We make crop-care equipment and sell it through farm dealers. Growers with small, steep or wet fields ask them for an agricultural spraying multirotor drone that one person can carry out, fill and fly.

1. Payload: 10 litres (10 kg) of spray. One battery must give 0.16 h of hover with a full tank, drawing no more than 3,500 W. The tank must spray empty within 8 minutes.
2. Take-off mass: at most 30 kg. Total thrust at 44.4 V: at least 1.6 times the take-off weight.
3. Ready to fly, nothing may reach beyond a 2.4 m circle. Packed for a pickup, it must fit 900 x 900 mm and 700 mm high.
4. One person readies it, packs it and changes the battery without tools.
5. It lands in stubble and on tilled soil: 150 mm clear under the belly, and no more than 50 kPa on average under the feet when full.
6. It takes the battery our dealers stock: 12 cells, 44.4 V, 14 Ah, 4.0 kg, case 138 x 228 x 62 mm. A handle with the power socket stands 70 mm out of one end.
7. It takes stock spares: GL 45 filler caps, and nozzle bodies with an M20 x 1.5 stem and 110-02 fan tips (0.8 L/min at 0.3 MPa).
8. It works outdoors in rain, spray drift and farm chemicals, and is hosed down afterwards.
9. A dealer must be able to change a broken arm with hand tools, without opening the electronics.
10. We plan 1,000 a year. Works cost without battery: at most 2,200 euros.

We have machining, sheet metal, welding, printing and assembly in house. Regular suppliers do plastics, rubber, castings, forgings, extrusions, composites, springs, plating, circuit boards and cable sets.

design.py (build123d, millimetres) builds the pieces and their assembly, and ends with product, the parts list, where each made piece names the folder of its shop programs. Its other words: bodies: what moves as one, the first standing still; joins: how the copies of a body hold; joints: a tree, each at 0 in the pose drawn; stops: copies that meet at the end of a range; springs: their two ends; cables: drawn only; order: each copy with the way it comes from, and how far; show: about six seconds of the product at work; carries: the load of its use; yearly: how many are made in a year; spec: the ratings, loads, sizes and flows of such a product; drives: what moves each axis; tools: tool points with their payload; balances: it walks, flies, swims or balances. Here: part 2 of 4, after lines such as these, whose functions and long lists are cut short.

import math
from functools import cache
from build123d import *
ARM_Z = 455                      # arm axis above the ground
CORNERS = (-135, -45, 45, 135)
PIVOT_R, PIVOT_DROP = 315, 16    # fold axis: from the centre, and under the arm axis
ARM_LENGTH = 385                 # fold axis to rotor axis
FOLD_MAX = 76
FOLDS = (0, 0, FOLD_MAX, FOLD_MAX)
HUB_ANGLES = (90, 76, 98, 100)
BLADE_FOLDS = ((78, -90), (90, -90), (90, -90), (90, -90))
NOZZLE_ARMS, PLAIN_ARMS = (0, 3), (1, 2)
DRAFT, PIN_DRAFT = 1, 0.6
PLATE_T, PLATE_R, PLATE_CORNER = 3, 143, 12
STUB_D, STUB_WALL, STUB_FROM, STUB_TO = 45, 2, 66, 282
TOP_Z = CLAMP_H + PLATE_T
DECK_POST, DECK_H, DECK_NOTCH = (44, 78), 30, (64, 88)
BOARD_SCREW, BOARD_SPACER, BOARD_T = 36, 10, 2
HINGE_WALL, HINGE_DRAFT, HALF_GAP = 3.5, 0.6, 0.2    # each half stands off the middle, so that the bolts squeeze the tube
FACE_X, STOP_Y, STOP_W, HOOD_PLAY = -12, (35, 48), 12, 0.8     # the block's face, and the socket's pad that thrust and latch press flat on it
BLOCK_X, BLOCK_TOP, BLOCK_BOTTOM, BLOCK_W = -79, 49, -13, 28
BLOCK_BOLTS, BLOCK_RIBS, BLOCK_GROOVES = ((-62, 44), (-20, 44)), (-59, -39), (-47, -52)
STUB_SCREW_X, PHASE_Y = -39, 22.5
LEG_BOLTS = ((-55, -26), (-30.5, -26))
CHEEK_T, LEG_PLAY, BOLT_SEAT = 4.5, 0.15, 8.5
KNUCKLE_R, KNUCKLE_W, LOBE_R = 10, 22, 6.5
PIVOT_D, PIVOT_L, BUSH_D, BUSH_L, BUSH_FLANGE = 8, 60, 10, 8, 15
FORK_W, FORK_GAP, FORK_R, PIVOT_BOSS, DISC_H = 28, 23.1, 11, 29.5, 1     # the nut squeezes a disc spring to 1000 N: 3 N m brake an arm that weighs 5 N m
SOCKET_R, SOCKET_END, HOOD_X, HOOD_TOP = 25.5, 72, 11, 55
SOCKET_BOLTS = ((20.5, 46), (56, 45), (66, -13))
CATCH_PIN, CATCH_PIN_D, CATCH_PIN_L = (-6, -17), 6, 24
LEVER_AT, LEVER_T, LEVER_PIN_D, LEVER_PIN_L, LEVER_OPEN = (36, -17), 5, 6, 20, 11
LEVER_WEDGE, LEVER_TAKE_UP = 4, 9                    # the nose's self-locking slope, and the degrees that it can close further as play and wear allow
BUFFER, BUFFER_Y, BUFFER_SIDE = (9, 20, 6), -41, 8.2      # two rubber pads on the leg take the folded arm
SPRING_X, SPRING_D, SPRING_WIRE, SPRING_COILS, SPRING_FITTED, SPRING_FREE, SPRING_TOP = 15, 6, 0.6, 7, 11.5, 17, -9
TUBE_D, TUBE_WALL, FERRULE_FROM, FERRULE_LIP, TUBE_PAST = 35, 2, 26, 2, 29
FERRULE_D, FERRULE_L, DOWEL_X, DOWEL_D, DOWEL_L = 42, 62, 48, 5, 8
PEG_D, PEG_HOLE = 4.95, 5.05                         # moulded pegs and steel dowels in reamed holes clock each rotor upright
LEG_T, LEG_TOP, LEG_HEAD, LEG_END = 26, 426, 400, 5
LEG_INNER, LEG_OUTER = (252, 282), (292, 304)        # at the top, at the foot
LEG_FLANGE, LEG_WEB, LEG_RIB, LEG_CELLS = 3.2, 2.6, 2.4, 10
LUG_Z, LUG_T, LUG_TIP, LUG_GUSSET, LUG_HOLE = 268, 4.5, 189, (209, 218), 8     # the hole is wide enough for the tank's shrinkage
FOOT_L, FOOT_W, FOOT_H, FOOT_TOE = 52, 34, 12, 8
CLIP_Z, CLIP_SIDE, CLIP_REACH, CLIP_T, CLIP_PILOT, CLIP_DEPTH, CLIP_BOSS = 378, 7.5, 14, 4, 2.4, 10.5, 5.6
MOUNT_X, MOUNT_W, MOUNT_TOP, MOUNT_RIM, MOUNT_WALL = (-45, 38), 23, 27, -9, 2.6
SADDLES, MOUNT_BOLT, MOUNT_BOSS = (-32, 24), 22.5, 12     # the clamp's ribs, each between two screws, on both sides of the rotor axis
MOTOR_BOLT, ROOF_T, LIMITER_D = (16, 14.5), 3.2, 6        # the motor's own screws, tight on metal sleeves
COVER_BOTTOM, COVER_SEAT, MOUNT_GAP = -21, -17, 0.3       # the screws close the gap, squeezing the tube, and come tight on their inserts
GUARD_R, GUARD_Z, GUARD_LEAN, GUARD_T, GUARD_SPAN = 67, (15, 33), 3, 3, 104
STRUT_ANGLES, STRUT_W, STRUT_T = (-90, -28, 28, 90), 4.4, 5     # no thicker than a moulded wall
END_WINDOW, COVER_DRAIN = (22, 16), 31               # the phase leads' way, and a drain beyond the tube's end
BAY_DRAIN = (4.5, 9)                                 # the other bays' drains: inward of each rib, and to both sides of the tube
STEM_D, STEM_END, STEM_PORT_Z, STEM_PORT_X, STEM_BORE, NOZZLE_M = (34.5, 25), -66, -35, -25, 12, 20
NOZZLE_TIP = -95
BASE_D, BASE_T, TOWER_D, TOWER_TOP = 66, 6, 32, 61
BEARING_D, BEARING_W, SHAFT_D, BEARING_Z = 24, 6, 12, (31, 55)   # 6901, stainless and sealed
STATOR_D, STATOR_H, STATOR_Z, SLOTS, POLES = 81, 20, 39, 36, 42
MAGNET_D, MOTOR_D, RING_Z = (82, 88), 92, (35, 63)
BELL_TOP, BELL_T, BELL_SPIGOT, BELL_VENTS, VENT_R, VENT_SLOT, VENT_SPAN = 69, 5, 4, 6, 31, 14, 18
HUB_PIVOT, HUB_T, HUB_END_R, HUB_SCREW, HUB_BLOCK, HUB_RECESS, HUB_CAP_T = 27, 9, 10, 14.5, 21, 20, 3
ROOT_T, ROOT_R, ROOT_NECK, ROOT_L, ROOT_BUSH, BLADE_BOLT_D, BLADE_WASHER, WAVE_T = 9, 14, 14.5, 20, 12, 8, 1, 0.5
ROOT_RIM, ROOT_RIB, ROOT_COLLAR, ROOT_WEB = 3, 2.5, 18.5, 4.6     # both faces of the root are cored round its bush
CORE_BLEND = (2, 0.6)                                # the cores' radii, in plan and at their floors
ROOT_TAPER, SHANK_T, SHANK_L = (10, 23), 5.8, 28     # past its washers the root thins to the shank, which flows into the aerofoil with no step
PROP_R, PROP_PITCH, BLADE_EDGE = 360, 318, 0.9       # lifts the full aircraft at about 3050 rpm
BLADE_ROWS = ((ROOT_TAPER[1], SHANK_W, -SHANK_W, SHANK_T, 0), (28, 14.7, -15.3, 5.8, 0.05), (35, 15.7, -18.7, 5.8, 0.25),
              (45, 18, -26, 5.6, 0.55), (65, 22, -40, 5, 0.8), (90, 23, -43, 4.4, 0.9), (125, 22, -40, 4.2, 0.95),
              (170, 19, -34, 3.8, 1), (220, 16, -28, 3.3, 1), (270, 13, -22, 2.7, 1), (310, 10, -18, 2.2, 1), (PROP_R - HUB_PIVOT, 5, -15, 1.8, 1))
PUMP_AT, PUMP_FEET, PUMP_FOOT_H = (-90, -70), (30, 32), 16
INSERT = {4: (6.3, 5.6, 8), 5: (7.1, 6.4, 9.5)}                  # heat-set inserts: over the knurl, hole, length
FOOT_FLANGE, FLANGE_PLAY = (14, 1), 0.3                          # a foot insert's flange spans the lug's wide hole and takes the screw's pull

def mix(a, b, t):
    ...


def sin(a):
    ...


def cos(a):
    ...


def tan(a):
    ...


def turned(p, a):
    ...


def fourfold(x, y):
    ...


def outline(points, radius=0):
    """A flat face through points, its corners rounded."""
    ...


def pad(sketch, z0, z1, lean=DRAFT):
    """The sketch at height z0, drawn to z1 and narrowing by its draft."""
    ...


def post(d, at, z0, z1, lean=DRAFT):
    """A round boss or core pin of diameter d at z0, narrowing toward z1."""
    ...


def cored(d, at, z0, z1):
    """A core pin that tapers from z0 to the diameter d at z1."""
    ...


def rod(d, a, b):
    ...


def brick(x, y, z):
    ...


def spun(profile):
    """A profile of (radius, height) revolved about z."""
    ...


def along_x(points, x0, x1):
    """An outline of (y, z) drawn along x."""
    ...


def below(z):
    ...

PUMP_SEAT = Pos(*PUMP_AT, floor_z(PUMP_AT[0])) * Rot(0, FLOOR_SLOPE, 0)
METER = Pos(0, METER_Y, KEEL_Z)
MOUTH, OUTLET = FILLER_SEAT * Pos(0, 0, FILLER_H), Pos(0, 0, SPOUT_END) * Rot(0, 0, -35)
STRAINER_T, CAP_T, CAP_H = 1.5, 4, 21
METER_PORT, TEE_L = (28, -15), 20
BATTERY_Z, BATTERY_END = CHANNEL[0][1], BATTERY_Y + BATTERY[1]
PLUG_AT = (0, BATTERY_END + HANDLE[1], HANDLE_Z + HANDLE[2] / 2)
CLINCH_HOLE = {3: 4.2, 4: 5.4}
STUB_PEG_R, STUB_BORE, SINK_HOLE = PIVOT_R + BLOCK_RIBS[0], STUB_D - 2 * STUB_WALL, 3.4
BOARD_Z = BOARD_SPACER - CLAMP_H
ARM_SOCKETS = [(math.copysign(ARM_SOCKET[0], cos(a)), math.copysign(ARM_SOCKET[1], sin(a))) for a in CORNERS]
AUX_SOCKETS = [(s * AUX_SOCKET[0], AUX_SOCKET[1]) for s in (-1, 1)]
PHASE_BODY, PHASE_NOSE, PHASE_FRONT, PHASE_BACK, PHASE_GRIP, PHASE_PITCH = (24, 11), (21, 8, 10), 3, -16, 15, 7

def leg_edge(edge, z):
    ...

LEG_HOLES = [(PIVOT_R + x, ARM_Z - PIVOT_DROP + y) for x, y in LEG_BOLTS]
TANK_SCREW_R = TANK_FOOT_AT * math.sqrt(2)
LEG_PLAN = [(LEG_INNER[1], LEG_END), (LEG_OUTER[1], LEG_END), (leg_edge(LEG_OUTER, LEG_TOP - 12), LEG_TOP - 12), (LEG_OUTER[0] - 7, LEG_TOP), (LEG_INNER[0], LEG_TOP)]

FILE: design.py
def leg_seat(z, side):
    """A place on the leg's drafted outer edge, at that height and so far beside the parting."""
    height = LEG_TOP - LEG_END
    return Location(Plane((leg_edge(LEG_OUTER, z) - abs(side) * tan(HINGE_DRAFT), z, side), (0, 0, side), (height, LEG_OUTER[1] - LEG_OUTER[0], math.copysign(height * tan(HINGE_DRAFT), side))))


CLIP_SEAT = leg_seat(CLIP_Z, -CLIP_SIDE)
BUFFER_SEATS = [leg_seat(ARM_Z - PIVOT_DROP + BUFFER_Y, s * BUFFER_SIDE) for s in (1, -1)]


def lattice():
    """The pockets between the flanges and the crossed ribs, in the lug's gusset, and round the bolts of the head."""
    levels = [mix(LEG_END + 3, LEG_HEAD, (k / LEG_CELLS) ** 1.08) for k in range(LEG_CELLS + 1)]
    inner, outer = ([(leg_edge(edge, z) + s * (LEG_FLANGE - LEG_RIB / 2), z) for z in levels] for edge, s in ((LEG_INNER, 1), (LEG_OUTER, -1)))
    cross = [((inner[k][0] + outer[k][0] + inner[k + 1][0] + outer[k + 1][0]) / 4, mix(levels[k], levels[k + 1], 0.5)) for k in range(LEG_CELLS)]
    cells = [[inner[0], outer[0], cross[0]], [inner[-1], outer[-1], cross[-1]],
             *([edge[k], edge[k + 1], cross[k]] for edge in (inner, outer) for k in range(LEG_CELLS)),
             *([cross[k - 1], inner[k], cross[k], outer[k]] for k in range(1, LEG_CELLS))]
    low, lug = LUG_GUSSET[1] + 0.5, LUG_Z - LUG_T + LEG_RIB / 2
    cells += [[(LUG_GUSSET[0], lug), (leg_edge(LEG_INNER, lug) + 2, lug), (leg_edge(LEG_INNER, low) + 2, low), (leg_edge(LEG_INNER, low) - 2, low)]]
    (x0, z), (x1, _) = LEG_HOLES
    cells += [[(inner[-1][0], LEG_HEAD), (outer[-1][0], LEG_HEAD), (outer[-1][0], z - 4), (x1 - 4, z - 4), (x1 - 4, z + 4), (x1 + 3.5, z + 4), (x1 - 0.7, LEG_TOP - 2),
               (inner[-1][0], LEG_TOP - 2), (inner[-1][0], z + 4), (x0 + 4, z + 4), (x0 + 4, z - 4), (inner[-1][0], z - 4)]]
    return [offset(outline(cell), -LEG_RIB / 2, kind=Kind.INTERSECTION) for cell in cells]


@cache
def make_leg(drilled=True):
    """An I-beam with crossed ribs on both faces and a lug for the tank."""
    root = leg_edge(LEG_INNER, LUG_Z) + 2
    lug = [(LUG_TIP, LUG_Z), (LUG_TIP, LUG_Z - LUG_T), (LUG_GUSSET[0], LUG_Z - LUG_T), (leg_edge(LEG_INNER, LUG_GUSSET[1]) + 1, LUG_GUSSET[1] - 4), (root, LUG_Z)]
    pockets = [pad(cell, LEG_T / 2, LEG_WEB / 2, HINGE_DRAFT) for cell in lattice()]
    with BuildPart() as p:
        add(pad(outline(LEG_PLAN), 0, LEG_T / 2, HINGE_DRAFT))
        add(pad(outline(lug), 0, LEG_T / 2, HINGE_DRAFT))
        add(pockets, mode=Mode.SUBTRACT)
        for at in LEG_HOLES:
            add(post(5.7, at, LEG_T / 2, 0, HINGE_DRAFT), mode=Mode.SUBTRACT)
        mirror(about=Plane.XY)
        add(pad(Pos(leg_edge(LEG_OUTER, CLIP_Z) - CLIP_DEPTH / 2 - 1, CLIP_Z) * outline(fourfold(CLIP_DEPTH / 2 + 0.5, CLIP_BOSS / 2), 1.5), 0, -LEG_T / 2, HINGE_DRAFT))     # takes the hose clip's screw
        if drilled:
            add(rod(LUG_HOLE, (TANK_SCREW_R, LUG_Z - LUG_T - 1, 0), (TANK_SCREW_R, LUG_Z + 1, 0)), mode=Mode.SUBTRACT)
            add(CLIP_SEAT * post(CLIP_PILOT, (0, 0), 1, -CLIP_DEPTH, 0), mode=Mode.SUBTRACT)
    return p.part


def make_fold_buffer():
    with BuildPart() as p:
        with BuildSketch():
            RectangleRounded(*BUFFER[:2], 2)
        extrude(amount=BUFFER[2])
    return p.part


FOOT_AT = (LEG_INNER[1] + LEG_OUTER[1]) / 2


def foot_skin():
    w = (LEG_OUTER[1] - LEG_INNER[1]) / 2 + 3.5
    with BuildPart() as p:
        add(pad(Pos(FOOT_TOE, 0) * outline(fourfold(FOOT_L / 2, FOOT_W / 2), 9), 0, LEG_END + 1, 8))
        add(pad(outline(fourfold(w, LEG_T / 2 + 3), 3), LEG_END, FOOT_H, 3))
    return p.part


def make_foot():
    """A rubber shoe with a toe that points outward."""
    x0, x1 = (leg_edge(edge, mix(LEG_END, FOOT_H, 0.5)) - FOOT_AT for edge in (LEG_INNER, LEG_OUTER))
    with BuildPart() as p:
        add(foot_skin())
        add(brick((x0, x1), (-LEG_T / 2, LEG_T / 2), (LEG_END, FOOT_H)), mode=Mode.SUBTRACT)
    return p.part


CLIP_EYE, CLIP_HOLE = (CLIP_REACH, 6), 11     # the eye stands on the hose's side of the leg, clear of the folded latch


def make_hose_clip():
    with BuildPart() as p:
        add(post(12, (0, 0), 0, CLIP_T))
        add(post(CLIP_HOLE + 6, CLIP_EYE, 0, CLIP_T))
        add(pad(outline([(2, -5), (CLIP_REACH + 3, -1), (CLIP_REACH - 3, 13), (-2, 5)]), 0, CLIP_T - 1))
        add(post(3.2, (0, 0), 0, CLIP_T, 0), mode=Mode.SUBTRACT)
        add(post(CLIP_HOLE + 0.3, CLIP_EYE, CLIP_T, 0, 2), mode=Mode.SUBTRACT)
    return p.part


# ======== Hinge: each of block and socket is two half shells that face each other across z = 0
AXIS_Y = PIVOT_DROP
LEVER_SLOT, PIN_PLAY, CHEEK_END, HOOD_FACE = LEVER_T / 2 + 0.4, 0.05, -35, FACE_X + HOOD_PLAY


def half_pad(points, z, radius=0):
    return pad(outline(points, radius), 0, z, HINGE_DRAFT)


def half_post(d, at, z):
    return post(d, at, 0, z, HINGE_DRAFT)


def axial(d, x0, x1):
    return rod(d, (x0, AXIS_Y, 0), (x1, AXIS_Y, 0))


def block_barrel(inset):
    x0, x1, y0, y1 = BLOCK_X + inset, FACE_X - inset, BLOCK_BOTTOM + inset, BLOCK_TOP - inset
    with BuildPart() as p:
        add(half_pad([(x0, y0), (x1, y0), (x1, y1), (x0 + 9, y1), (x0, y1 - 6)], BLOCK_W - inset))
        for y, up in ((BLOCK_TOP + 12, 1), (BLOCK_BOTTOM - 17.5, -1)):
            split(bisect_by=Plane((0, y - up * inset * math.sqrt(2), 0), z_dir=(0, up, 1)), keep=Keep.BOTTOM)
    return p.part


@cache
def block_skin():
    leg_in = LEG_INNER[0] - PIVOT_R
    with BuildPart() as p:
        add(block_barrel(0))
        add(half_pad([(FACE_X - 4.5, -19), (FACE_X, -19), (FACE_X, AXIS_Y), (FACE_X - 4.5, AXIS_Y)], KNUCKLE_W - 1))
        add(half_pad([(BLOCK_X + 3, -10), (BLOCK_X + 3, -25), (leg_in - 4, -25), (leg_in - 4, CHEEK_END), (-22, CHEEK_END), (-22, -10)], LEG_T / 2 + CHEEK_T, 2.5))
        add(half_post(2 * KNUCKLE_R, (0, 0), KNUCKLE_W))
        add(half_post(2 * LOBE_R, CATCH_PIN, KNUCKLE_W - 2))
        add(half_pad([(FACE_X - 2, 9), (-1, 9), (4, -8), (-1, -19), (FACE_X - 2, -18)], KNUCKLE_W - 1))
        add(half_pad([(BLOCK_X - 12, AXIS_Y - 11), (BLOCK_X + 2, AXIS_Y - 11), (BLOCK_X + 2, AXIS_Y + 11), (BLOCK_X - 12, AXIS_Y + 11)], BLOCK_W - 2.5))
        for k in range(4):
            add(brick((BLOCK_X - 11, BLOCK_X + 2), (AXIS_Y - 9.3 + 5.4 * k, AXIS_Y - 6.9 + 5.4 * k), (BLOCK_W - 3, BLOCK_W - 0.5)))
        for x in BLOCK_GROOVES:
            add(pad(Pos(x, AXIS_Y + 2) * outline(fourfold(1, 7), 0.8), BLOCK_W, BLOCK_W - 0.7, 5), mode=Mode.SUBTRACT)
        for x, y in BLOCK_BOLTS:
            add(pad(Pos(x, y + 6) * outline(fourfold(5.6, 11.6), 5.4), BLOCK_W, BOLT_SEAT, HINGE_DRAFT), mode=Mode.SUBTRACT)
    return p.part


def block_hollows():
    leg_in, stub_end = LEG_INNER[0] - PIVOT_R, STUB_TO - PIVOT_R
    with BuildPart() as room:
        add(block_barrel(HINGE_WALL))
        for x in BLOCK_RIBS:
            add(pad(outline([(x - 1.8, -20), (x + 1.8, -20), (x + 1.8, 60), (x - 1.8, 60)]), BLOCK_W, -1, HINGE_DRAFT), mode=Mode.SUBTRACT)
        for x, y in BLOCK_BOLTS:
            for r, z in ((8.4, BOLT_SEAT - 3.2), (5.4, -1)):
                add(pad(Pos(x, y + 5) * outline(fourfold(r, r + 5), r - 0.5), BLOCK_W, z, HINGE_DRAFT), mode=Mode.SUBTRACT)
        add(post(12, (STUB_SCREW_X, AXIS_Y), BLOCK_W, 19), mode=Mode.SUBTRACT)
    with BuildSketch() as sweep:
        Circle(32)
        Circle(KNUCKLE_R - 2, mode=Mode.SUBTRACT)
        with Locations((0, 3)):
            Rectangle(80, 40, align=(Align.CENTER, Align.MIN), mode=Mode.SUBTRACT)
    web = [(FACE_X - 0.7, 5), (-7.6, 5), (-8.6, -1.5), (-5.5, -6.8), (1, -8.4), (-0.8, -13.5), (-5.5, -11.2), (-9.5, -12.3), (FACE_X - 0.7, -15.5)]
    bush_seat, pin_seat, slot, window = KNUCKLE_W + 1 - BUSH_L, CATCH_PIN_L / 2 + 0.3, LEG_T / 2 + LEG_PLAY, [size / 2 + 0.25 for size in PHASE_BODY]
    return [room.part, half_pad(web, KNUCKLE_W - 4.2, 0.7), axial(STUB_D, BLOCK_X - 15, stub_end), pad(sweep.sketch, 0, LEVER_SLOT, 0),
            half_pad([(FACE_X - 1 + x, PHASE_Y + y) for x, y in fourfold(5, window[1])], window[0]),
            along_x([(CHEEK_END - 1, 0), (CHEEK_END + 2.5, 0), (CHEEK_END + 2.5, slot), (CHEEK_END - 1, slot + 1.6)], leg_in, -18),
            half_pad([(leg_in - 0.3, -40), (-18, -40), (-18, BLOCK_BOTTOM), (leg_in - 0.3, BLOCK_BOTTOM)], slot),
            half_pad([(BLOCK_X + 6, -22), (leg_in - 3.6, -22), (leg_in - 3.6, BLOCK_BOTTOM), (BLOCK_X + 6, BLOCK_BOTTOM)], LEG_T / 2 + 1, 1.5),
            post(BUSH_D, (0, 0), bush_seat, KNUCKLE_W, 0), cored(BUSH_D + 0.2, (0, 0), 0, bush_seat), post(CATCH_PIN_D + PIN_PLAY, CATCH_PIN, 0, pin_seat, 0), cored(3.8, CATCH_PIN, pin_seat, KNUCKLE_W - 1),
            post(4.5, (STUB_SCREW_X, AXIS_Y), 0, BLOCK_W, 0), *(cored(4.5, at, 0, BOLT_SEAT) for at in BLOCK_BOLTS), *(post(5.5, at, 0, BLOCK_W, 0) for at in LEG_BOLTS)]


def half_shell(skin, hollows, side, pegs=()):
    """side 1 takes the screw heads, side -1 the nuts."""
    with BuildPart() as p:
        add(skin)
        for hollow in (*hollows, below(HALF_GAP)):
            add(hollow, mode=Mode.SUBTRACT)
        for peg in pegs:
            add(peg)
        if side < 0:
            mirror(about=Plane.XY, mode=Mode.REPLACE)
    return p.part


def block_half(side):
    return half_shell(block_skin(), block_hollows(), side, [post(PEG_D, (BLOCK_RIBS[0], AXIS_Y), BLOCK_W - 1, STUB_BORE / 2, 0)])


def make_block_head_half():
    return block_half(1)


def make_block_nut_half():
    return block_half(-1)


SOCKET_UNDER = AXIS_Y - SOCKET_R
SPRING_AT = LEVER_AT[0] + SPRING_X
LEVER_TOP, LEVER_TAIL, LEVER_BORE = -2, 25, LEVER_PIN_D + 0.1
LEVER_STOP = turned((SPRING_X + 5.2, LEVER_TOP), LEVER_OPEN)[1] + LEVER_AT[1]  # the spring's boss ends the lever's stroke
# the face of the lever's boss that sinks into the buffers when the arm is folded
HEEL = [turned((leg_edge(LEG_OUTER, ARM_Z - PIVOT_DROP + y) - PIVOT_R + BUFFER[2] - 0.1, y), FOLD_MAX) for y in (BUFFER_Y - 7.5, BUFFER_Y + 7.5)]


def socket_cone(inset, x0, x1):
    return Solid.make_cone(FORK_W - 0.5 - inset, SOCKET_R - 0.2 - inset, x1 - x0, Plane((x0, AXIS_Y, 0), (0, 0, -1), (1, 0, 0)))


def stop_land():
    """The stop pad, carried on through the block's face."""
    return half_pad([(FACE_X - 6, STOP_Y[0]), (FACE_X + 2, STOP_Y[0]), (FACE_X + 2, STOP_Y[1]), (FACE_X - 6, STOP_Y[1])], STOP_W)


@cache
def socket_skin():
    with BuildPart() as hood:
        add(half_pad([(HOOD_FACE, HOOD_TOP), (HOOD_X, HOOD_TOP), (HOOD_X, AXIS_Y + 11), (29, AXIS_Y + 4), (29, AXIS_Y - 5), (6, -8.5), (HOOD_FACE, 2)], FORK_W))
        add(half_post(2 * FORK_R, (0, 0), FORK_W))
        add(along_x([(HOOD_TOP + 12, 0), (HOOD_TOP + 12 - FORK_W - 1, FORK_W + 1), (HOOD_TOP + 12, FORK_W + 1)], -20, 20), mode=Mode.SUBTRACT)
        split(bisect_by=Plane((17, 0, FORK_W), z_dir=(1, 0, 4.5)), keep=Keep.BOTTOM)
        add(stop_land())
        split(bisect_by=Plane((FACE_X, 0, 0), z_dir=(1, 0, tan(HINGE_DRAFT))))     # the pad leans with the block's draft, so that they meet all over
    with BuildPart() as p:
        add(socket_cone(0, HOOD_X - 2, FERRULE_FROM + 4))
        add(Solid.make_cylinder(SOCKET_R, SOCKET_END - FERRULE_FROM, Plane((FERRULE_FROM, AXIS_Y, 0), (0, 0, -1), (1, 0, 0))))
        add(half_pad([(0, -30), (SOCKET_END, -30), (SOCKET_END, 60), (0, 60)], 30), mode=Mode.INTERSECT)
        add(hood.part)
        add(half_post(18.6, (0, 0), PIVOT_BOSS))
        add(half_pad([(HOOD_X - 2, 36), (HOOD_X - 2, HOOD_TOP - 1), (24, HOOD_TOP - 3), (50, 43), (52, 36)], BOLT_SEAT))
        for x, y in SOCKET_BOLTS[1:]:
            add(pad(Pos(x, y + math.copysign(4, AXIS_Y - y)) * outline(fourfold(5, 9), 4.5), 0, BOLT_SEAT, HINGE_DRAFT))
        add(half_pad([(HEEL[1][0], -2), (HEEL[0][0], -2), *HEEL], LEVER_PIN_L / 2 + 2.5, 2))
        add(half_pad([(SPRING_AT - 5.2, LEVER_STOP), (SPRING_AT + 5.2, LEVER_STOP), (SPRING_AT + 5.2, -7), (SPRING_AT - 5.2, -7)], 5.5))
    return p.part


def socket_hollows():
    with BuildPart() as crown:
        add(half_pad([(FACE_X + 4.4, 25), (HOOD_X - 3.5, 25), (HOOD_X - 3.5, HOOD_TOP - 3.5), (FACE_X + 4.4, HOOD_TOP - 3.5)], FORK_GAP - 0.6))
        add(along_x([(HOOD_TOP + 7, 0), (HOOD_TOP + 7 - FORK_W, FORK_W), (HOOD_TOP + 7, FORK_W)], -20, 20), mode=Mode.SUBTRACT)
        add(pad(Pos(0, mix(*STOP_Y, 0.5)) * outline(fourfold(20, 1.9)), FORK_W, -1, HINGE_DRAFT), mode=Mode.SUBTRACT)     # backs the stop pad
    with BuildPart() as throat:
        add(socket_cone(4, HOOD_X - 4, FERRULE_FROM + 2))
        add(half_pad([(0, -30), (FERRULE_FROM - 3, -30), (FERRULE_FROM - 3, 60), (0, 60)], 30), mode=Mode.INTERSECT)
    with BuildPart() as seat:
        add(axial(FERRULE_D, FERRULE_FROM - 1, SOCKET_END + 1))
        add(half_pad([(FERRULE_FROM - 0.25, -30), (SOCKET_END + 5, -30), (SOCKET_END + 5, 60), (FERRULE_FROM - 0.25, 60)], 30), mode=Mode.INTERSECT)
    with BuildPart() as lead_in:
        extrude(Plane.XZ * outline([(FACE_X, 0), (-8, 0), (-8, FORK_GAP), (FACE_X, FORK_GAP + 1.2)]), amount=FORK_R, both=True)
    return [half_pad([(-14, -30), (19, -30), (25.5, -8), (24, 0), (HOOD_X + 1, 7), (HOOD_X - 3.5, 12), (HOOD_X - 3.5, 31), (-14, 31)], FORK_GAP),
            half_pad([(7, 7), (15, 3), (22.5, 8.5), (22.5, 20), (7, 24)], FORK_GAP - 0.6), *(cored(2, (LEVER_AT[0] + x, LEVER_AT[1] + y), 0, LEVER_PIN_L / 2) for x, y in ((3.3, -5.8), (-4.3, -4.5))),
            *(half_pad([(x + u, y + v + math.copysign(2.2, AXIS_Y - y)) for u, v in fourfold(2.4, 2.4)], BOLT_SEAT - 3.2, 0.8) for x, y in SOCKET_BOLTS),
            lead_in.part, crown.part, throat.part, seat.part, axial(TUBE_D, FERRULE_FROM - 5, FERRULE_FROM + 1), post(PEG_HOLE, (DOWEL_X, AXIS_Y), 0, DOWEL_FROM + DOWEL_L + 0.2, 0),
            half_pad([(25.5, 40), (49.5, 40), (25.5, 49.2)], BOLT_SEAT - 3.2, 0.6), half_pad([(5, 44.6), (15.6, 42.4), (15.6, 48.5), (17.5, 50.4), (5, 51)], BOLT_SEAT - 3.2, 0.8),
            half_pad([(LEVER_AT[0] - 3.5, -11.4), (LEVER_AT[0] + 3.5, -11.4), (LEVER_AT[0] + 3.5, -7), (LEVER_AT[0] - 3.5, -7)], LEVER_PIN_L / 2 - 0.5, 1),
            brick((LEVER_AT[0] - 12, LEVER_AT[0] + 8), (-30, SOCKET_UNDER), (0, LEVER_SLOT)),
            rod(SPRING_D + 0.6, (SPRING_AT, -20, 0), (SPRING_AT, SPRING_TOP, 0)), post(LEVER_PIN_D + PIN_PLAY, LEVER_AT, 0, LEVER_PIN_L / 2 + 0.3, 0),
            post(PIVOT_D + PIN_PLAY, (0, 0), 0, PIVOT_BOSS, 0), *(cored(4.5, at, 0, BOLT_SEAT) for at in SOCKET_BOLTS)]


def make_socket_head_half():
    return half_shell(socket_skin(), socket_hollows(), 1)


def make_socket_nut_half():
    return half_shell(socket_skin(), socket_hollows(), -1)


SPRING_FLOOR = SPRING_TOP - SPRING_FITTED - LEVER_AT[1]


def lever_plan():
    """From its pin. The nose is an arc off that pin: the spring wedges it behind the catch pin until the arm is tight on its stop.

    The back lies on the catch pin of a folded arm, the heel keeps the spring in a loose one, and the paddle is pressed to let go.
    """
    reach = math.dist(LEVER_AT, CATCH_PIN)
    drop, radius = reach * tan(LEVER_WEDGE), reach / cos(LEVER_WEDGE) - CATCH_PIN_D / 2
    nose = [(-math.sqrt(radius ** 2 - (y + drop) ** 2), y) for y in (-7, 0, 2)]
    back = turned(CATCH_PIN, FOLD_MAX)[1] - CATCH_PIN_D / 2 - LEVER_AT[1]
    heel, notch, paddle = SOCKET_UNDER - LEVER_AT[1] - 9.5 * tan(LEVER_TAKE_UP), SPRING_D / 2 + 0.3, 4.5
    with BuildSketch() as s:
        with BuildLine():
            Polyline(nose[-1], (-29, 2), (-22.5, back), (-12.5, back), (-9.5, heel), (3, heel), (8.5, LEVER_TOP), (SPRING_X - notch, LEVER_TOP), (SPRING_X - notch, SPRING_FLOOR),
                     (SPRING_X + notch, SPRING_FLOOR), (SPRING_X + notch, LEVER_TOP), (LEVER_TAIL - paddle, LEVER_TOP))
            ThreePointArc((LEVER_TAIL - paddle, LEVER_TOP), (LEVER_TAIL, LEVER_TOP - paddle), (LEVER_TAIL - paddle, LEVER_TOP - 2 * paddle))
            Polyline((LEVER_TAIL - paddle, LEVER_TOP - 2 * paddle), (14, LEVER_TOP - 2 * paddle), (5, nose[0][1]), nose[0])
            ThreePointArc(*nose)
        make_face()
    return s.sketch


def make_latch_lever():
    with BuildPart() as p:
        extrude(lever_plan(), amount=LEVER_T / 2, both=True)
        Hole(LEVER_BORE / 2)
    return p.part


def make_latch_spring():
    return spun([(SPRING_D / 2 - SPRING_WIRE, 0), (SPRING_D / 2, 0), (SPRING_D / 2, SPRING_FITTED), (SPRING_D / 2 - SPRING_WIRE, SPRING_FITTED)])


def make_pivot_bush():
    return spun([(PIVOT_D / 2 + 0.03, 1 - BUSH_L), (BUSH_D / 2, 1 - BUSH_L), (BUSH_D / 2, 0), (BUSH_FLANGE / 2, 0), (BUSH_FLANGE / 2, 1), (PIVOT_D / 2 + 0.03, 1)])


def make_disc_spring():
    return spun([(4.1, DISC_H - 0.9), (8, 0), (8, 0.9), (4.1, DISC_H)])


FERRULE_BORE, TUBE_BORE, FERRULE_CHAMFER, FERRULE_LEAD = TUBE_D + 0.2, TUBE_D - 2 * TUBE_WALL, 1, 0.5
TUBE_FROM, DOWEL_FROM = FERRULE_FROM + FERRULE_LIP, TUBE_BORE / 2


def make_ferrule():
    """Bonded on the tube's root, against its lip. Two dowels through both stand out into the socket's halves."""
    with BuildPart() as p:
        Cylinder(FERRULE_D / 2, FERRULE_L, align=(Align.CENTER, Align.CENTER, Align.MIN))
        chamfer(p.edges().filter_by(GeomType.CIRCLE), FERRULE_CHAMFER)
        with Locations((0, 0, FERRULE_L)):
            CounterBoreHole(TUBE_BORE / 2, FERRULE_BORE / 2, FERRULE_L - FERRULE_LIP)
        chamfer([p.edges().group_by(Axis.Z)[end].sort_by(SortBy.RADIUS)[0] for end in (0, -1)], FERRULE_LEAD)
        add(rod(PEG_HOLE, (-FERRULE_D, 0, DOWEL_X - FERRULE_FROM), (FERRULE_D, 0, DOWEL_X - FERRULE_FROM)), mode=Mode.SUBTRACT)
    return p.part


TUBE_L = ARM_LENGTH + TUBE_PAST - TUBE_FROM
TUBE_DOWEL, TUBE_PEG = DOWEL_X - TUBE_FROM, ARM_LENGTH + SADDLES[0] - TUBE_FROM


def make_arm_tube():
    """The dowels' holes lie along the fold axis and the mount's peg square to it; one jig reams all three."""
    with BuildPart() as p:
        with BuildSketch(Plane.YZ):
            Circle(TUBE_D / 2)
            Circle(TUBE_BORE / 2, mode=Mode.SUBTRACT)
        extrude(amount=TUBE_L)
        with Locations((TUBE_DOWEL, 0)):
            Hole(PEG_HOLE / 2)
        add(rod(PEG_HOLE, (TUBE_PEG, 0, 0), (TUBE_PEG, TUBE_D, 0)), mode=Mode.SUBTRACT)
    return p.part


# ======== Motor mount
MOUNT_BOLTS, MOTOR_BOLTS = [(x, s * MOUNT_BOLT) for x in SADDLES for s in (-1, 1)], fourfold(*MOTOR_BOLT)
COVER_RIM = MOUNT_RIM - MOUNT_GAP


def mount_plan(inset):
    x0, x1, y = MOUNT_X[0] + inset, MOUNT_X[1] - inset, MOUNT_W - inset
    return outline([(x0, -y), (x1, -y), (x1, y), (x0, y)], 4.5 - inset)


def cross_rib(x, z0, z1):
    return pad(Pos(x, 0) * outline(fourfold(1.8, 40)), z0, z1, HINGE_DRAFT)


def strut(angle, under):
    """A sloping bar from the housing to the guard; with under, also what lies beneath it."""
    start = min(MOUNT_W / abs(sin(angle)), MOUNT_X[1] / max(cos(angle), 0.01))
    low, high = (start + 3, MOUNT_RIM), (GUARD_R - GUARD_LEAN - 1, GUARD_Z[0])
    side = [(start - 6, MOUNT_RIM), low, *([(high[0], MOUNT_RIM)] if under else []), high, (high[0], high[1] + STRUT_T + 1), (start - 6, MOUNT_RIM + 1)]
    with BuildPart() as p:
        add(pad(outline(fourfold(90, STRUT_W / 2 + 0.5)), MOUNT_RIM, GUARD_Z[1]))
        extrude(Plane.XZ * outline(side), amount=STRUT_W, both=True, mode=Mode.INTERSECT)
    return p.part.rotate(Axis.Z, angle)


def guard_arc(profile, span):
    with BuildPart() as p:
        revolve((Plane.XZ * outline(profile)).rotate(Axis.Z, -span), Axis.Z, 2 * span)
    return p.part


@cache
def mount_box():
    with BuildPart() as p:
        add(pad(mount_plan(0), MOUNT_RIM, MOUNT_TOP))
        for at in MOUNT_BOLTS:
            add(post(MOUNT_BOSS, at, MOUNT_RIM, MOUNT_TOP, HINGE_DRAFT))
        add(post(BEARING_D - 0.3, (0, 0), MOUNT_TOP, MOUNT_TOP + 1.2, 0))
        add(post(BEARING_D - 5, (0, 0), MOUNT_TOP, MOUNT_TOP + 1.2, 0), mode=Mode.SUBTRACT)
    return p.part


def tube_slot(x0, x1):
    with BuildPart() as p:
        add(rod(TUBE_D, (x0, 0, 0), (x1, 0, 0)))
        add(along_x([(-TUBE_D / 2 + 0.02, 0.8), (TUBE_D / 2 - 0.02, 0.8), (TUBE_D / 2 + 0.3, -20), (-TUBE_D / 2 - 0.3, -20)], x0, x1))
    return p.part


@cache
def make_motor_mount():
    """The upper half of the tube clamp, with the guard round the motor's outer side."""
    r, (z0, z1), w, sill = GUARD_R, GUARD_Z, END_WINDOW[0] / 2, MOUNT_RIM + END_WINDOW[1]
    with BuildPart() as room:
        add(pad(mount_plan(MOUNT_WALL), MOUNT_RIM, MOUNT_TOP - ROOF_T))
        for at in MOUNT_BOLTS:
            add(post(MOUNT_BOSS, at, MOUNT_TOP, MOUNT_RIM, HINGE_DRAFT), mode=Mode.SUBTRACT)
        for x in SADDLES:
            add(cross_rib(x, MOUNT_TOP, MOUNT_RIM), mode=Mode.SUBTRACT)
    with BuildPart() as p:
        add(mount_box())
        add(guard_arc([(r - GUARD_LEAN - GUARD_T, z0), (r - GUARD_LEAN, z0), (r, z1 - 2.2), (r, z1), (r - GUARD_T, z1)], GUARD_SPAN))
        for a in STRUT_ANGLES:
            add(strut(a, False))
        add(room.part, mode=Mode.SUBTRACT)
        add(tube_slot(MOUNT_X[0] - 1, TUBE_PAST + 1), mode=Mode.SUBTRACT)
        add(post(PEG_D, (SADDLES[0], 0), MOUNT_TOP - 1, TUBE_BORE / 2, 0))
        add(along_x([(-w, MOUNT_RIM), (w, MOUNT_RIM), (w - 1, sill), (1 - w, sill)], MOUNT_X[1] - 5, MOUNT_X[1] + 1), mode=Mode.SUBTRACT)
        for at in MOUNT_BOLTS:
            add(post(INSERT[4][1], at, MOUNT_RIM, MOUNT_RIM + INSERT[4][2], 0), mode=Mode.SUBTRACT)
            add(post(INSERT[4][1] - 0.2, at, MOUNT_RIM, MOUNT_TOP - ROOF_T, PIN_DRAFT), mode=Mode.SUBTRACT)
        for at in MOTOR_BOLTS:
            add(post(LIMITER_D, at, MOUNT_TOP - ROOF_T, MOUNT_TOP, 0), mode=Mode.SUBTRACT)
    return p.part


LIMITER_FLANGE = 0.8


def make_limiter():
    """From the face that a motor screw bears on."""
    return spun([(2.2, 0), (4.5, 0), (4.5, LIMITER_FLANGE), (LIMITER_D / 2, LIMITER_FLANGE), (LIMITER_D / 2, LIMITER_FLANGE + ROOF_T), (2.2, LIMITER_FLANGE + ROOF_T)])


def cover_body(inset):
    w, bevel = MOUNT_W - inset, inset * math.sqrt(2)
    with BuildPart() as p:
        add(pad(mount_plan(inset), COVER_RIM, COVER_BOTTOM + inset))
        add(along_x([(-36 + bevel, 0), (36 - bevel, 0), (6 - bevel, -30), (bevel - 6, -30)], -60, 60), mode=Mode.INTERSECT)
    return p.part


def stem_cone(inset, z0, z1):
    d = [mix(*STEM_D, (z - COVER_BOTTOM) / (STEM_END - COVER_BOTTOM)) - 2 * inset for z in (z0, z1)]
    return spun([(0, z0), (d[0] / 2, z0), (d[1] / 2, z1), (0, z1)])


STEM_PORT_D, STEM_PORT_M, STEM_PORT_L, STEM_SEAT_D, PORT_PITCH, PORT_L = 16, 10, 11, 12.6, 1.5, 11


def port_hole(d, pitch, z0, z1, tapped):
    """A port's thread, or the hole that is cored for it."""
    return post(d, (0, 0), z0, z1, 0) if tapped else post(d - pitch, (0, 0), z0, z1, PIN_DRAFT)


def cover_skin(stem):
    r, top = STEM_PORT_D / 2, COVER_BOTTOM + 1
    with BuildPart() as p:
        add(cover_body(0))
        for at in MOUNT_BOLTS:
            add(post(MOUNT_BOSS, at, COVER_RIM, COVER_SEAT))
            add(post(9.8, at, COVER_BOTTOM, COVER_SEAT), mode=Mode.SUBTRACT)
        if stem:
            add(stem_cone(0, COVER_BOTTOM + 5, STEM_END))
            with BuildPart():
                add(rod(STEM_PORT_D, (STEM_PORT_X - 1, 0, STEM_PORT_Z), (0, 0, STEM_PORT_Z)))
                add(along_x([(0.01 - r, STEM_PORT_Z - 0.3), (r - 0.01, STEM_PORT_Z - 0.3), (r + 0.4, top), (-r - 0.4, top)], STEM_PORT_X - 1, 0))
                add(pad(outline(fourfold(0.6 - STEM_PORT_X, 20)), top, STEM_END), mode=Mode.INTERSECT)
            with BuildPart():
                add(pad(outline(fourfold(1.6, 30)), COVER_BOTTOM + 7, STEM_END, PIN_DRAFT))
                add(spun([(0, COVER_BOTTOM + 7), (STEM_D[0] / 2 + 4, COVER_BOTTOM + 7), (STEM_D[1] / 2 - 1.2, STEM_END), (0, STEM_END)]), mode=Mode.INTERSECT)
            add(pad(outline([(-30, -9), (-12.7, -9), (-12.7, 9), (-30, 9)]), STEM_END, STEM_PORT_Z - r - 0.2, PIN_DRAFT), mode=Mode.SUBTRACT)     # thins the wall under the port
    return p.part


def stem_passage(tapped):
    """The liquid's way: up the stem from the nozzle's thread, and across from the hose port."""
    side = Pos(STEM_PORT_X, 0, STEM_PORT_Z) * Rot(0, 90, 0)
    r, low, top = (NOZZLE_M - PORT_PITCH) / 2, STEM_END + PORT_L, STEM_PORT_Z + 5
    chamber = spun([(0, low), (r - 0.12, low), (r - 0.3, STEM_PORT_Z - 7), (STEM_BORE / 2 + 0.1, STEM_PORT_Z - 3), (STEM_BORE / 2, top), (0, top)])
    return (port_hole(NOZZLE_M, PORT_PITCH, STEM_END, low, tapped) + chamber,
            side * (post(STEM_SEAT_D, (0, 0), -1, 0, 0) + port_hole(STEM_PORT_M, 1, 0, STEM_PORT_L, tapped) + cored(8.2, (0, 0), STEM_PORT_L, -STEM_PORT_X)))


def cover(stem, tapped=True):
    with BuildPart() as room:
        add(cover_body(MOUNT_WALL))
        for at in MOUNT_BOLTS:
            add(post(MOUNT_BOSS, at, COVER_BOTTOM, COVER_RIM), mode=Mode.SUBTRACT)
        for x in SADDLES:
            add(cross_rib(x, COVER_BOTTOM, COVER_RIM), mode=Mode.SUBTRACT)
    with BuildPart() as p:
        add(cover_skin(stem))
        add(room.part, mode=Mode.SUBTRACT)
        add(rod(TUBE_D, (MOUNT_X[0] - 1, 0, 0), (TUBE_PAST + 1, 0, 0)), mode=Mode.SUBTRACT)
        for at in MOUNT_BOLTS:
            add(post(4.5, at, COVER_RIM, COVER_SEAT, 0), mode=Mode.SUBTRACT)
        for at in [(COVER_DRAIN, 0), *((x - BAY_DRAIN[0], s * BAY_DRAIN[1]) for x in SADDLES for s in (-1, 1))]:
            add(post(4, at, COVER_BOTTOM, COVER_BOTTOM + MOUNT_WALL, 0), mode=Mode.SUBTRACT)
        if stem:
            with BuildPart(mode=Mode.SUBTRACT):
                add(stem_cone(2.4, COVER_RIM, STEM_PORT_Z - 6))
                add(spun([(0, STEM_PORT_Z - 7), (STEM_BORE / 2 + 6.3, STEM_PORT_Z - 7), (STEM_BORE / 2 + 2.6, STEM_PORT_Z - 2), (STEM_BORE / 2 + 2.4, STEM_PORT_Z + 7.6), (0, STEM_PORT_Z + 7.6)]), mode=Mode.SUBTRACT)
                add(pad(Pos(-15, 0) * outline(fourfold(15, 7)), STEM_END, STEM_PORT_Z + 7.6, HINGE_DRAFT), mode=Mode.SUBTRACT)
            add(pad(outline([(STEM_PORT_X + 2.2, -5.4), (-12, -5.4), (-12, 5.4), (STEM_PORT_X + 2.2, 5.4)], 1), COVER_BOTTOM + MOUNT_WALL + 0.1, STEM_PORT_Z + 7.6), mode=Mode.SUBTRACT)
            add(stem_passage(tapped), mode=Mode.SUBTRACT)
            if tapped:     # drilled with the threads: drains the hollow round the passage at its floor
                add(rod(4, (12, 0, STEM_PORT_Z - 4.3), (18, 0, STEM_PORT_Z - 4.3)), mode=Mode.SUBTRACT)
    return p.part


def make_mount_cover():
    return cover(False)


def make_nozzle_cover():
    return cover(True)

def make_nozzle():
    """Anti-drip body, cap and fan tip on an M20 x 1.5 stem."""
    tip = NOZZLE_TIP - STEM_END
    with BuildPart() as p:
        add(spun([(2, 8), (NOZZLE_M / 2, 8), (NOZZLE_M / 2, 0), (18, 0), (17, -12), (14.5, -13), (14, -23), (7.5, -24), (7, tip), (0.6, tip), (2, tip + 3)]))
        for k in range(8):
            add(post(5, turned((17.5, 0), 45 * k), 0, -11, 4))
        add(brick((-0.5, 0.5), (-9, 9), (tip, tip + 1.5)), mode=Mode.SUBTRACT)
    return p.part


FITTING_L = 21


def make_hose_fitting():
    with BuildPart() as p:
        add(spun([(2.5, -7), (STEM_PORT_M / 2, -7), (STEM_PORT_M / 2, 0), (6, 0), (6, 14), (5, 15), (5, FITTING_L - 3), (7, FITTING_L - 3), (7, FITTING_L), (4, FITTING_L), (4, 4), (2.5, 4)]))
        with BuildSketch(Plane.XY.offset(2)):
            RegularPolygon(7, 6, major_radius=False)
            Circle(5, mode=Mode.SUBTRACT)
        extrude(amount=10)
    return p.part


# ======== Motor
BASE_TOP, SEAT_D, TOWER_FIT, TOWER_BORE, BASE_LEAD, RING_LEAD = MOUNT_TOP + BASE_T, 37, TOWER_D - 0.04, 21, 0.5, 0.3
BELL_UNDER, PILOT_H, SHAFT_HEAD, SHAFT_TOP, SHAFT_M = BELL_TOP - BELL_T, 1, (15.5, 2.5), 82.5, 10
BEARING_SEAT = BEARING_D + 0.02     # H7; the outer rings are bonded with retaining compound
BEARING_FLOAT = 0.4     # the spacer alone sets the upper bearing's height, so the nut's clamp never passes through the balls
TOWER_SHOULDERS = (BEARING_Z[0] + BEARING_W, BEARING_Z[1] - BEARING_FLOAT)
SHAFT_FIT, SPACER_D, SPACER_BORE = SHAFT_D - 0.01, 15.5, SHAFT_D + 0.1
SPACER_L, SHIM_L = BEARING_Z[1] - BEARING_Z[0] - BEARING_W, BELL_UNDER - BEARING_Z[1] - BEARING_W


def make_motor_base():
    r, seat, (low, high), c = TOWER_FIT / 2, BEARING_SEAT / 2, TOWER_SHOULDERS, BASE_LEAD
    with BuildPart() as p:
        add(spun([(seat + c, MOUNT_TOP), (BASE_D / 2, MOUNT_TOP), (BASE_D / 2, BASE_TOP), (SEAT_D / 2, BASE_TOP), (SEAT_D / 2, STATOR_Z), (r, STATOR_Z), (r, TOWER_TOP - c), (r - c, TOWER_TOP),
                  (seat + c, TOWER_TOP), (seat, TOWER_TOP - c), (seat, high), (TOWER_BORE / 2, high), (TOWER_BORE / 2, low), (seat, low), (seat, MOUNT_TOP + c)]))
        with Locations(*((*at, BASE_TOP) for at in MOTOR_BOLTS)):
            Hole(2, BASE_T)     # M4
    return p.part


COIL_R, TOOTH_W, COIL_END = (28, 38.5), 2.6, 3


def stator_teeth():
    with BuildSketch() as s:
        with PolarLocations(mix(*COIL_R, 0.5), SLOTS):
            Rectangle(COIL_R[1] - COIL_R[0] + 3, TOOTH_W)
    return s.sketch


def make_stator():
    with BuildPart() as p:
        with BuildSketch(Plane.XY.offset(STATOR_Z)):
            Circle(STATOR_D / 2)
            Circle(COIL_R[1] + 0.3, mode=Mode.SUBTRACT)
            with PolarLocations(STATOR_D / 2, SLOTS, 180 / SLOTS):
                Rectangle(6, 1.8, mode=Mode.SUBTRACT)
            add(stator_teeth())
            Circle(COIL_R[0] - 0.3)
            Circle(TOWER_D / 2, mode=Mode.SUBTRACT)
            with PolarLocations(21.5, 12):
                Circle(3, mode=Mode.SUBTRACT)
        extrude(amount=STATOR_H)
    return p.part


def make_winding():
    z0, z1 = STATOR_Z - COIL_END, STATOR_Z + STATOR_H + COIL_END
    with BuildPart() as p:
        add(spun([(COIL_R[0], z0), (COIL_R[1], z0), (COIL_R[1], z1), (COIL_R[0], z1)]))
        extrude(Pos(0, 0, STATOR_Z) * stator_teeth(), amount=STATOR_H, mode=Mode.SUBTRACT)
        with BuildSketch(Plane.XY.offset(z1)):
            with PolarLocations(mix(*COIL_R, 0.5), SLOTS, 180 / SLOTS):
                Rectangle(COIL_R[1] - COIL_R[0] + 3, 1)
        extrude(amount=-COIL_END - 2, mode=Mode.SUBTRACT)
    return p.part


def make_magnet_ring():
    with BuildPart() as p:
        with BuildSketch(Plane.XY.offset(STATOR_Z)):
            Circle(MAGNET_D[1] / 2 - 0.03)
            Circle(MAGNET_D[0] / 2, mode=Mode.SUBTRACT)
            with PolarLocations(MAGNET_D[0] / 2, POLES):
                Rectangle(3.6, 1, mode=Mode.SUBTRACT)
        extrude(amount=STATOR_H)
    return p.part


def make_rotor_ring():
    r, (z0, z1) = MAGNET_D[1] / 2, RING_Z
    return spun([(r + RING_LEAD, z0), (MOTOR_D / 2, z0), (MOTOR_D / 2, z1), (r + RING_LEAD, z1), (r, z1 - RING_LEAD), (r, z0 + RING_LEAD)])


SPIGOT_D, SPIGOT_LEAD, BELL_RECESS, BELL_BEVEL, BELL_PILOT = MAGNET_D[1] - 0.06, 0.4, 83, 3, HUB_RECESS - 0.08
HUB_SCREWS = [(0, s * HUB_SCREW) for s in (-1, 1)]


def bell_vents():
    with BuildSketch() as s:
        with PolarLocations(VENT_R, BELL_VENTS):
            SlotCenterToCenter(2 * VENT_R * sin(VENT_SPAN / 2), VENT_SLOT, rotation=90)
    return s.sketch


def make_bell():
    """Its spigot is the magnet ring's stop. The bonded bell is balanced on its bore, with resin in the corner of the recess."""
    r, z, low = MOTOR_D / 2, RING_Z[1], RING_Z[1] - BELL_SPIGOT
    with BuildPart() as p:
        add(spun([(SHAFT_D / 2, BELL_UNDER), (BELL_RECESS / 2, BELL_UNDER), (BELL_RECESS / 2, low), (SPIGOT_D / 2 - SPIGOT_LEAD, low), (SPIGOT_D / 2, low + SPIGOT_LEAD), (SPIGOT_D / 2, z), (r, z), (r, BELL_TOP - BELL_BEVEL),
                  (r - BELL_BEVEL, BELL_TOP), (BELL_PILOT / 2, BELL_TOP), (BELL_PILOT / 2, BELL_TOP + PILOT_H), (SHAFT_D / 2, BELL_TOP + PILOT_H)]))
        extrude(Pos(0, 0, BELL_UNDER) * bell_vents(), amount=BELL_T, mode=Mode.SUBTRACT)
        with Locations(*((*at, BELL_TOP) for at in HUB_SCREWS)):
            Hole(2, BELL_T)
    return p.part


SHAFT_STEP, SHAFT_PITCH, SHAFT_RELIEF, SHAFT_NECK, SHAFT_LEAD, SHAFT_TIP = BELL_TOP - 1, 1, 2, 8.4, 0.5, 0.8
SHAFT_KEY, KEY_PLAY, KEY_DEPTH, KEY_PILOT = 6, 0.06, 5, 8     # a hexagon key in its head holds the shaft against the nut


def make_motor_shaft():
    z0, r, m, relief = BEARING_Z[0] - SHAFT_HEAD[1], SHAFT_FIT / 2, SHAFT_M / 2, SHAFT_STEP + SHAFT_RELIEF
    with BuildPart() as p:
        add(spun([(0, z0), (SHAFT_HEAD[0] / 2, z0), (SHAFT_HEAD[0] / 2, BEARING_Z[0]), (r, BEARING_Z[0]), (r, SHAFT_STEP - SHAFT_LEAD), (r - SHAFT_LEAD, SHAFT_STEP), (SHAFT_NECK / 2, SHAFT_STEP),
                  (SHAFT_NECK / 2, relief), (m, relief), (m, SHAFT_TOP - SHAFT_TIP), (m - SHAFT_TIP, SHAFT_TOP), (0, SHAFT_TOP)]))
        add(spun([(0, z0), (SHAFT_KEY / 2, z0), (SHAFT_KEY / 2, z0 + KEY_PILOT - SHAFT_KEY / 2 / tan(70)), (0, z0 + KEY_PILOT)]).rotate(Axis.Z, 15), mode=Mode.SUBTRACT)
        with BuildSketch(Plane.XY.offset(z0)):
            RegularPolygon((SHAFT_KEY + KEY_PLAY) / 2, 6, major_radius=False)
        extrude(amount=KEY_DEPTH, mode=Mode.SUBTRACT)
    return p.part


def sleeve(d, bore, length):
    with BuildPart() as p:
        Cylinder(d / 2, length, align=(Align.CENTER, Align.CENTER, Align.MIN))
        Hole(bore / 2)
    return p.part


def make_bearing_spacer():
    return sleeve(SPACER_D, SPACER_BORE, SPACER_L)


def make_bell_spacer():
    return sleeve(SPACER_D, SPACER_BORE, SHIM_L)


def make_bearing_inner():
    return sleeve(15.8, SHAFT_D, BEARING_W)


def make_bearing_outer():
    return sleeve(BEARING_D, 16.2, BEARING_W)


# ======== Propeller
HUB_GAP = BLADE_WASHER + ROOT_T + WAVE_T
HUB_TOP, HUB_STOP = HUB_T + HUB_GAP, HUB_PIVOT - ROOT_NECK - 0.03
BLADE_PIVOTS, HUB_POCKET, HUB_HOLE, BLADE_THREAD = [(s * HUB_PIVOT, 0) for s in (1, -1)], 14, 4.5, 6
SHOULDER_BORE, SHOULDER_SEAT = BLADE_BOLT_D + 0.05, 2.5     # hub and cap both bear the bolt's shoulder: a blade pulls with 2500 N
SHOULDER_L, SHOULDER_TIP = SHOULDER_SEAT + HUB_GAP + HUB_CAP_T, 6


def hub_plan():
    with BuildSketch() as s:
        with BuildLine():
            end = (HUB_PIVOT + HUB_END_R * cos(55), HUB_END_R * sin(55))
            for k in (1, -1):
                Polyline((k * end[0], k * end[1]), (k * HUB_STOP, k * HUB_BLOCK), (-k * HUB_STOP, k * HUB_BLOCK), (-k * end[0], k * end[1]))
                ThreePointArc((k * end[0], -end[1]), (k * (HUB_PIVOT + HUB_END_R), 0), (k * end[0], end[1]))
        make_face()
    return s.sketch


def make_hub():
    """Its middle block stops each blade at a quarter turn."""
    with BuildPart() as p:
        extrude(hub_plan(), amount=HUB_T, dir=(0, 0, 1))
        add(brick((-HUB_STOP, HUB_STOP), (-HUB_BLOCK, HUB_BLOCK), (HUB_T, HUB_TOP)))
        add(post(HUB_RECESS, (0, 0), 0, HUB_POCKET, 0), mode=Mode.SUBTRACT)
        for d, places in ((HUB_HOLE, HUB_SCREWS), (BLADE_THREAD, BLADE_PIVOTS)):
            with Locations(*places):
                Hole(d / 2)
        with Locations(*((*at, HUB_T) for at in BLADE_PIVOTS)):
            Hole(SHOULDER_BORE / 2, SHOULDER_SEAT)
    return p.part


def make_hub_cap():
    with BuildPart() as p:
        extrude(hub_plan(), amount=HUB_CAP_T, dir=(0, 0, 1))
        for d, places in ((HUB_HOLE, HUB_SCREWS), (SHOULDER_BORE, BLADE_PIVOTS), (16, [(0, 0)])):
            with Locations(*places):
                Hole(d / 2)
    return p.part


def aerofoil(row, hand):
    """The camber line of a station, and the half thickness along it."""
    x, lead, trail, thick, share = row
    slope = PROP_PITCH / (2 * math.pi * (x + HUB_PIVOT)) * share
    edge = mix(BLADE_EDGE, thick, max(1 - (x - ROOT_TAPER[1]) / SHANK_L, 0) ** 2)
    line, half = [], []
    for t in (0, 0.04, 0.14, 0.3, 0.5, 0.7, 0.87, 1):
        y = mix(lead, trail, t)
        line.append(Vector(x, hand * y, y * slope + 0.12 * share * (lead - trail) * (t * (1 - t) - 0.2)))
        half.append(Vector(0, 0, edge / 2 + (thick - edge) / 2 * abs(math.sin(math.pi * t ** mix(0.9, 0.62, share))) ** 0.8))
    return line, half


def blade_section(row, hand):
    line, half = aerofoil(row, hand)
    upper, lower = ([p + h * s for p, h in zip(line, half)] for s in (1, -1))
    knots = list(range(len(line)))
    return Face(Wire([Edge.make_spline(upper, parameters=knots), Edge.make_line(upper[-1], lower[-1]), Edge.make_spline(lower[::-1], parameters=knots), Edge.make_line(lower[0], upper[0])]))


def blade(hand):
    """From its pivot; it leads with the higher edge. Full throttle puts 20 MPa on the eye beside its bush. Blades are weighed and paired to 0.1 g."""
    with BuildSketch() as cores:
        add(outline([(0, ROOT_RIM - ROOT_R), (ROOT_L + 2, ROOT_RIM - ROOT_R), (ROOT_L + 2, ROOT_R - ROOT_RIM), (0, ROOT_R - ROOT_RIM)]))
        Circle(ROOT_R - ROOT_RIM)
        Rectangle(4 * ROOT_L, ROOT_RIB, mode=Mode.SUBTRACT)
        Circle(ROOT_COLLAR / 2, mode=Mode.SUBTRACT)
        fillet([v for v in cores.vertices() if v.X > ROOT_BUSH / 2], CORE_BLEND[0])
    with BuildPart() as pockets:
        add([pad(core, ROOT_T / 2, ROOT_WEB / 2) for core in cores.faces()])
        fillet(pockets.edges().group_by(Axis.Z)[0], CORE_BLEND[1])
        mirror(about=Plane.XY)
    start, end = ROOT_TAPER
    with BuildPart() as p:
        for s in (1, -1):
            add(post(2 * ROOT_R, (0, 0), 0, s * ROOT_T / 2))
            add(pad(outline([(1, 0.3 - ROOT_R), (ROOT_L, -ROOT_NECK), (end + 1, -ROOT_NECK), (end + 1, ROOT_NECK), (ROOT_L, ROOT_NECK), (1, ROOT_R - 0.3)]), 0, s * ROOT_T / 2))
            split(bisect_by=Plane((end, 0, s * SHANK_T / 2), z_dir=((ROOT_T - SHANK_T) / 2, 0, s * (end - start))), keep=Keep.BOTTOM)
        split(bisect_by=Plane.YZ.offset(end), keep=Keep.BOTTOM)
        loft([blade_section(row, hand) for row in BLADE_ROWS])
        add(pockets.part, mode=Mode.SUBTRACT)
        Hole(ROOT_BUSH / 2)
    return p.part


def make_blade_bush():
    """Moulded into the root; its knurl is left off"""
    with BuildPart() as p:
        Cylinder(ROOT_BUSH / 2, ROOT_T)
        Hole(SHOULDER_BORE / 2)
    return p.part


def make_blade_ccw():
    return blade(1)


def make_blade_cw():
    return blade(-1)


# ======== Fasteners
WASHER, LARGE_WASHER = {4: (9, 4.3, 0.8), 5: (10, 5.3, 1), 8: (16, 8.4, 1.6)}, {5: (15, 5.3, 2), 6: (18, 6.4, 1.6)}     # outside, bore, thickness
CAP_HEAD, BUTTON_HEAD = {3: (5.5, 3), 4: (7, 4), 5: (8.5, 5)}, {3: (5.7, 1.65), 4: (7.6, 2.2), 6: (10.5, 3.3)}
NUT = {4: (7, 3.2, 5), 5: (8, 4.7, 6.2), 6: (10, 5.2, 7), 10: (16, 8.4, 11.4)}     # across flats, height, height with insert


def keyed_head(profile, key, top, depth):
    with BuildPart() as p:
        add(spun(profile))
        with BuildSketch(Plane.XY.offset(top)):
            RegularPolygon(key / 2, 6, major_radius=False)
        extrude(amount=-depth, mode=Mode.SUBTRACT)
    return p.part


def shank(d, length):
    return [(0, -length), (d * 0.38, -length), (d / 2, d * 0.12 - length), (d / 2, 0)]


def cap_screw(d, length):
    w, h = CAP_HEAD[d]
    return keyed_head([*shank(d, length), (w / 2, 0), (w / 2, h * 0.9), (w * 0.45, h), (0, h)], d * 0.8, h, h * 0.55)


def button_screw(d, length):
    w, h = BUTTON_HEAD[d]
    return keyed_head([*shank(d, length), (w / 2, 0), (w / 2, h * 0.15), (w * 0.45, h * 0.4), (w * 0.22, h), (0, h)], d * 0.6, h, h * 0.6)


def tapping_screw(length):
    return keyed_head([(0, -length), (0.3, -length), (1.45, 2.3 - length), (1.45, 0), (2.75, 0), (2.75, 1.4), (1.8, 2.4), (0, 2.4)], 2, 2.4, 1.2)


def shoulder_screw(d, length, thread, head):
    return keyed_head([(0, -length - thread), (3, -length - thread), (3, -length), (d / 2 - 0.02, -length), (d / 2 - 0.02, 0), (6.5, 0), (6.5, head - 0.5), (6, head), (0, head)], 4, head, 3)


def nut(d):
    flats, h, full = NUT[d]
    with BuildPart() as p:
        with BuildSketch():
            RegularPolygon(flats / 2, 6, major_radius=False)
        extrude(amount=h)
        add(post(flats * 0.94, (0, 0), h, full, 14))
        Hole(d / 2)
    return p.part


def washer(d):
    return sleeve(*WASHER[d])


def clinch_nut(d):
    w, h = {3: (6.3, 1.5), 4: (7.9, 2)}[d]
    return spun([(d / 2, -0.9), (CLINCH_HOLE[d] / 2, -0.9), (CLINCH_HOLE[d] / 2, 0), (w / 2, 0), (w / 2, h), (d / 2, h)])


def insert(d):
    """Its knurl has melted into the plastic and is left off"""
    _, hole, length = INSERT[d]
    return sleeve(hole, d, length)


def make_foot_insert():
    """The screw clamps the leg's lug to the flange, so that tightening puts no pull on the knurl."""
    with BuildPart() as p:
        add(insert(5))
        add(sleeve(FOOT_FLANGE[0], 5, FOOT_FLANGE[1]))
    return p.part


def dowel(d, length):
    return spun([(0, 0), (d * 0.4, 0), (d / 2, d * 0.1), (d / 2, length - d * 0.1), (d * 0.4, length), (0, length)])


# ======== Places
ARMS, BOTH = range(4), (1, -1)
FLIP = Rot(180, 0, 0)
BODY = Pos(0, 0, ARM_Z)
CORNER = [Rot(0, 0, a) for a in CORNERS]
UPRIGHT = [c * Rot(90, 0, 0) for c in CORNER]
HINGE = [u * Pos(PIVOT_R, ARM_Z - PIVOT_DROP) for u in UPRIGHT]
ARM = [h * Rot(0, 0, -fold) for h, fold in zip(HINGE, FOLDS)]
MOTOR = [a * Pos(ARM_LENGTH, AXIS_Y) * Rot(-90, 0, 0) for a in ARM]
ROTOR = [m * Rot(0, 0, angle) for m, angle in zip(MOTOR, HUB_ANGLES)]
PIVOTS = [[r * Rot(0, 0, 180 * j) * Pos(HUB_PIVOT, 0, BELL_TOP + HUB_T + BLADE_WASHER + ROOT_T / 2) for j in (0, 1)] for r in ROTOR]
BLADES = [[p * Rot(0, 0, fold) for p, fold in zip(PIVOTS[k], BLADE_FOLDS[k])] for k in ARMS]
PUMP = PUMP_SEAT * Pos(0, 0, -PUMP_FOOT_H)
TEE = METER * Pos(METER_PORT[0] + 14, 0, METER_PORT[1])
CAP = MOUTH * Pos(0, 0, STRAINER_T)
BATTERY_PLUG = Pos(0, 0, BATTERY_Z) * Pos(*PLUG_AT) * Rot(-90, 0, 0)
FITTINGS = [MOTOR[k] * Pos(STEM_PORT_X, 0, STEM_PORT_Z) * Rot(0, -90, 0) for k in NOZZLE_ARMS]
CLIPS = [UPRIGHT[k] * CLIP_SEAT for k in NOZZLE_ARMS]
BUFFERS = [u * seat for u in UPRIGHT for seat in BUFFER_SEATS]
PHASES = [h * Pos(FACE_X, PHASE_Y) * Rot(0, 90, 0) for h in HINGE]
DECK_TOP = TOP_Z + DECK_H + PLATE_T
ARM_SEATS = [BODY * Pos(*at, BOARD_Z + BOARD_T) * Rot(0, 0, 0 if at[0] > 0 else 180) for at in ARM_SOCKETS]
AUX_SEATS = [BODY * Pos(*at, BOARD_Z + BOARD_T) * Rot(0, 0, -90) for at in AUX_SOCKETS]     # an XT30's cut corners are its minus side
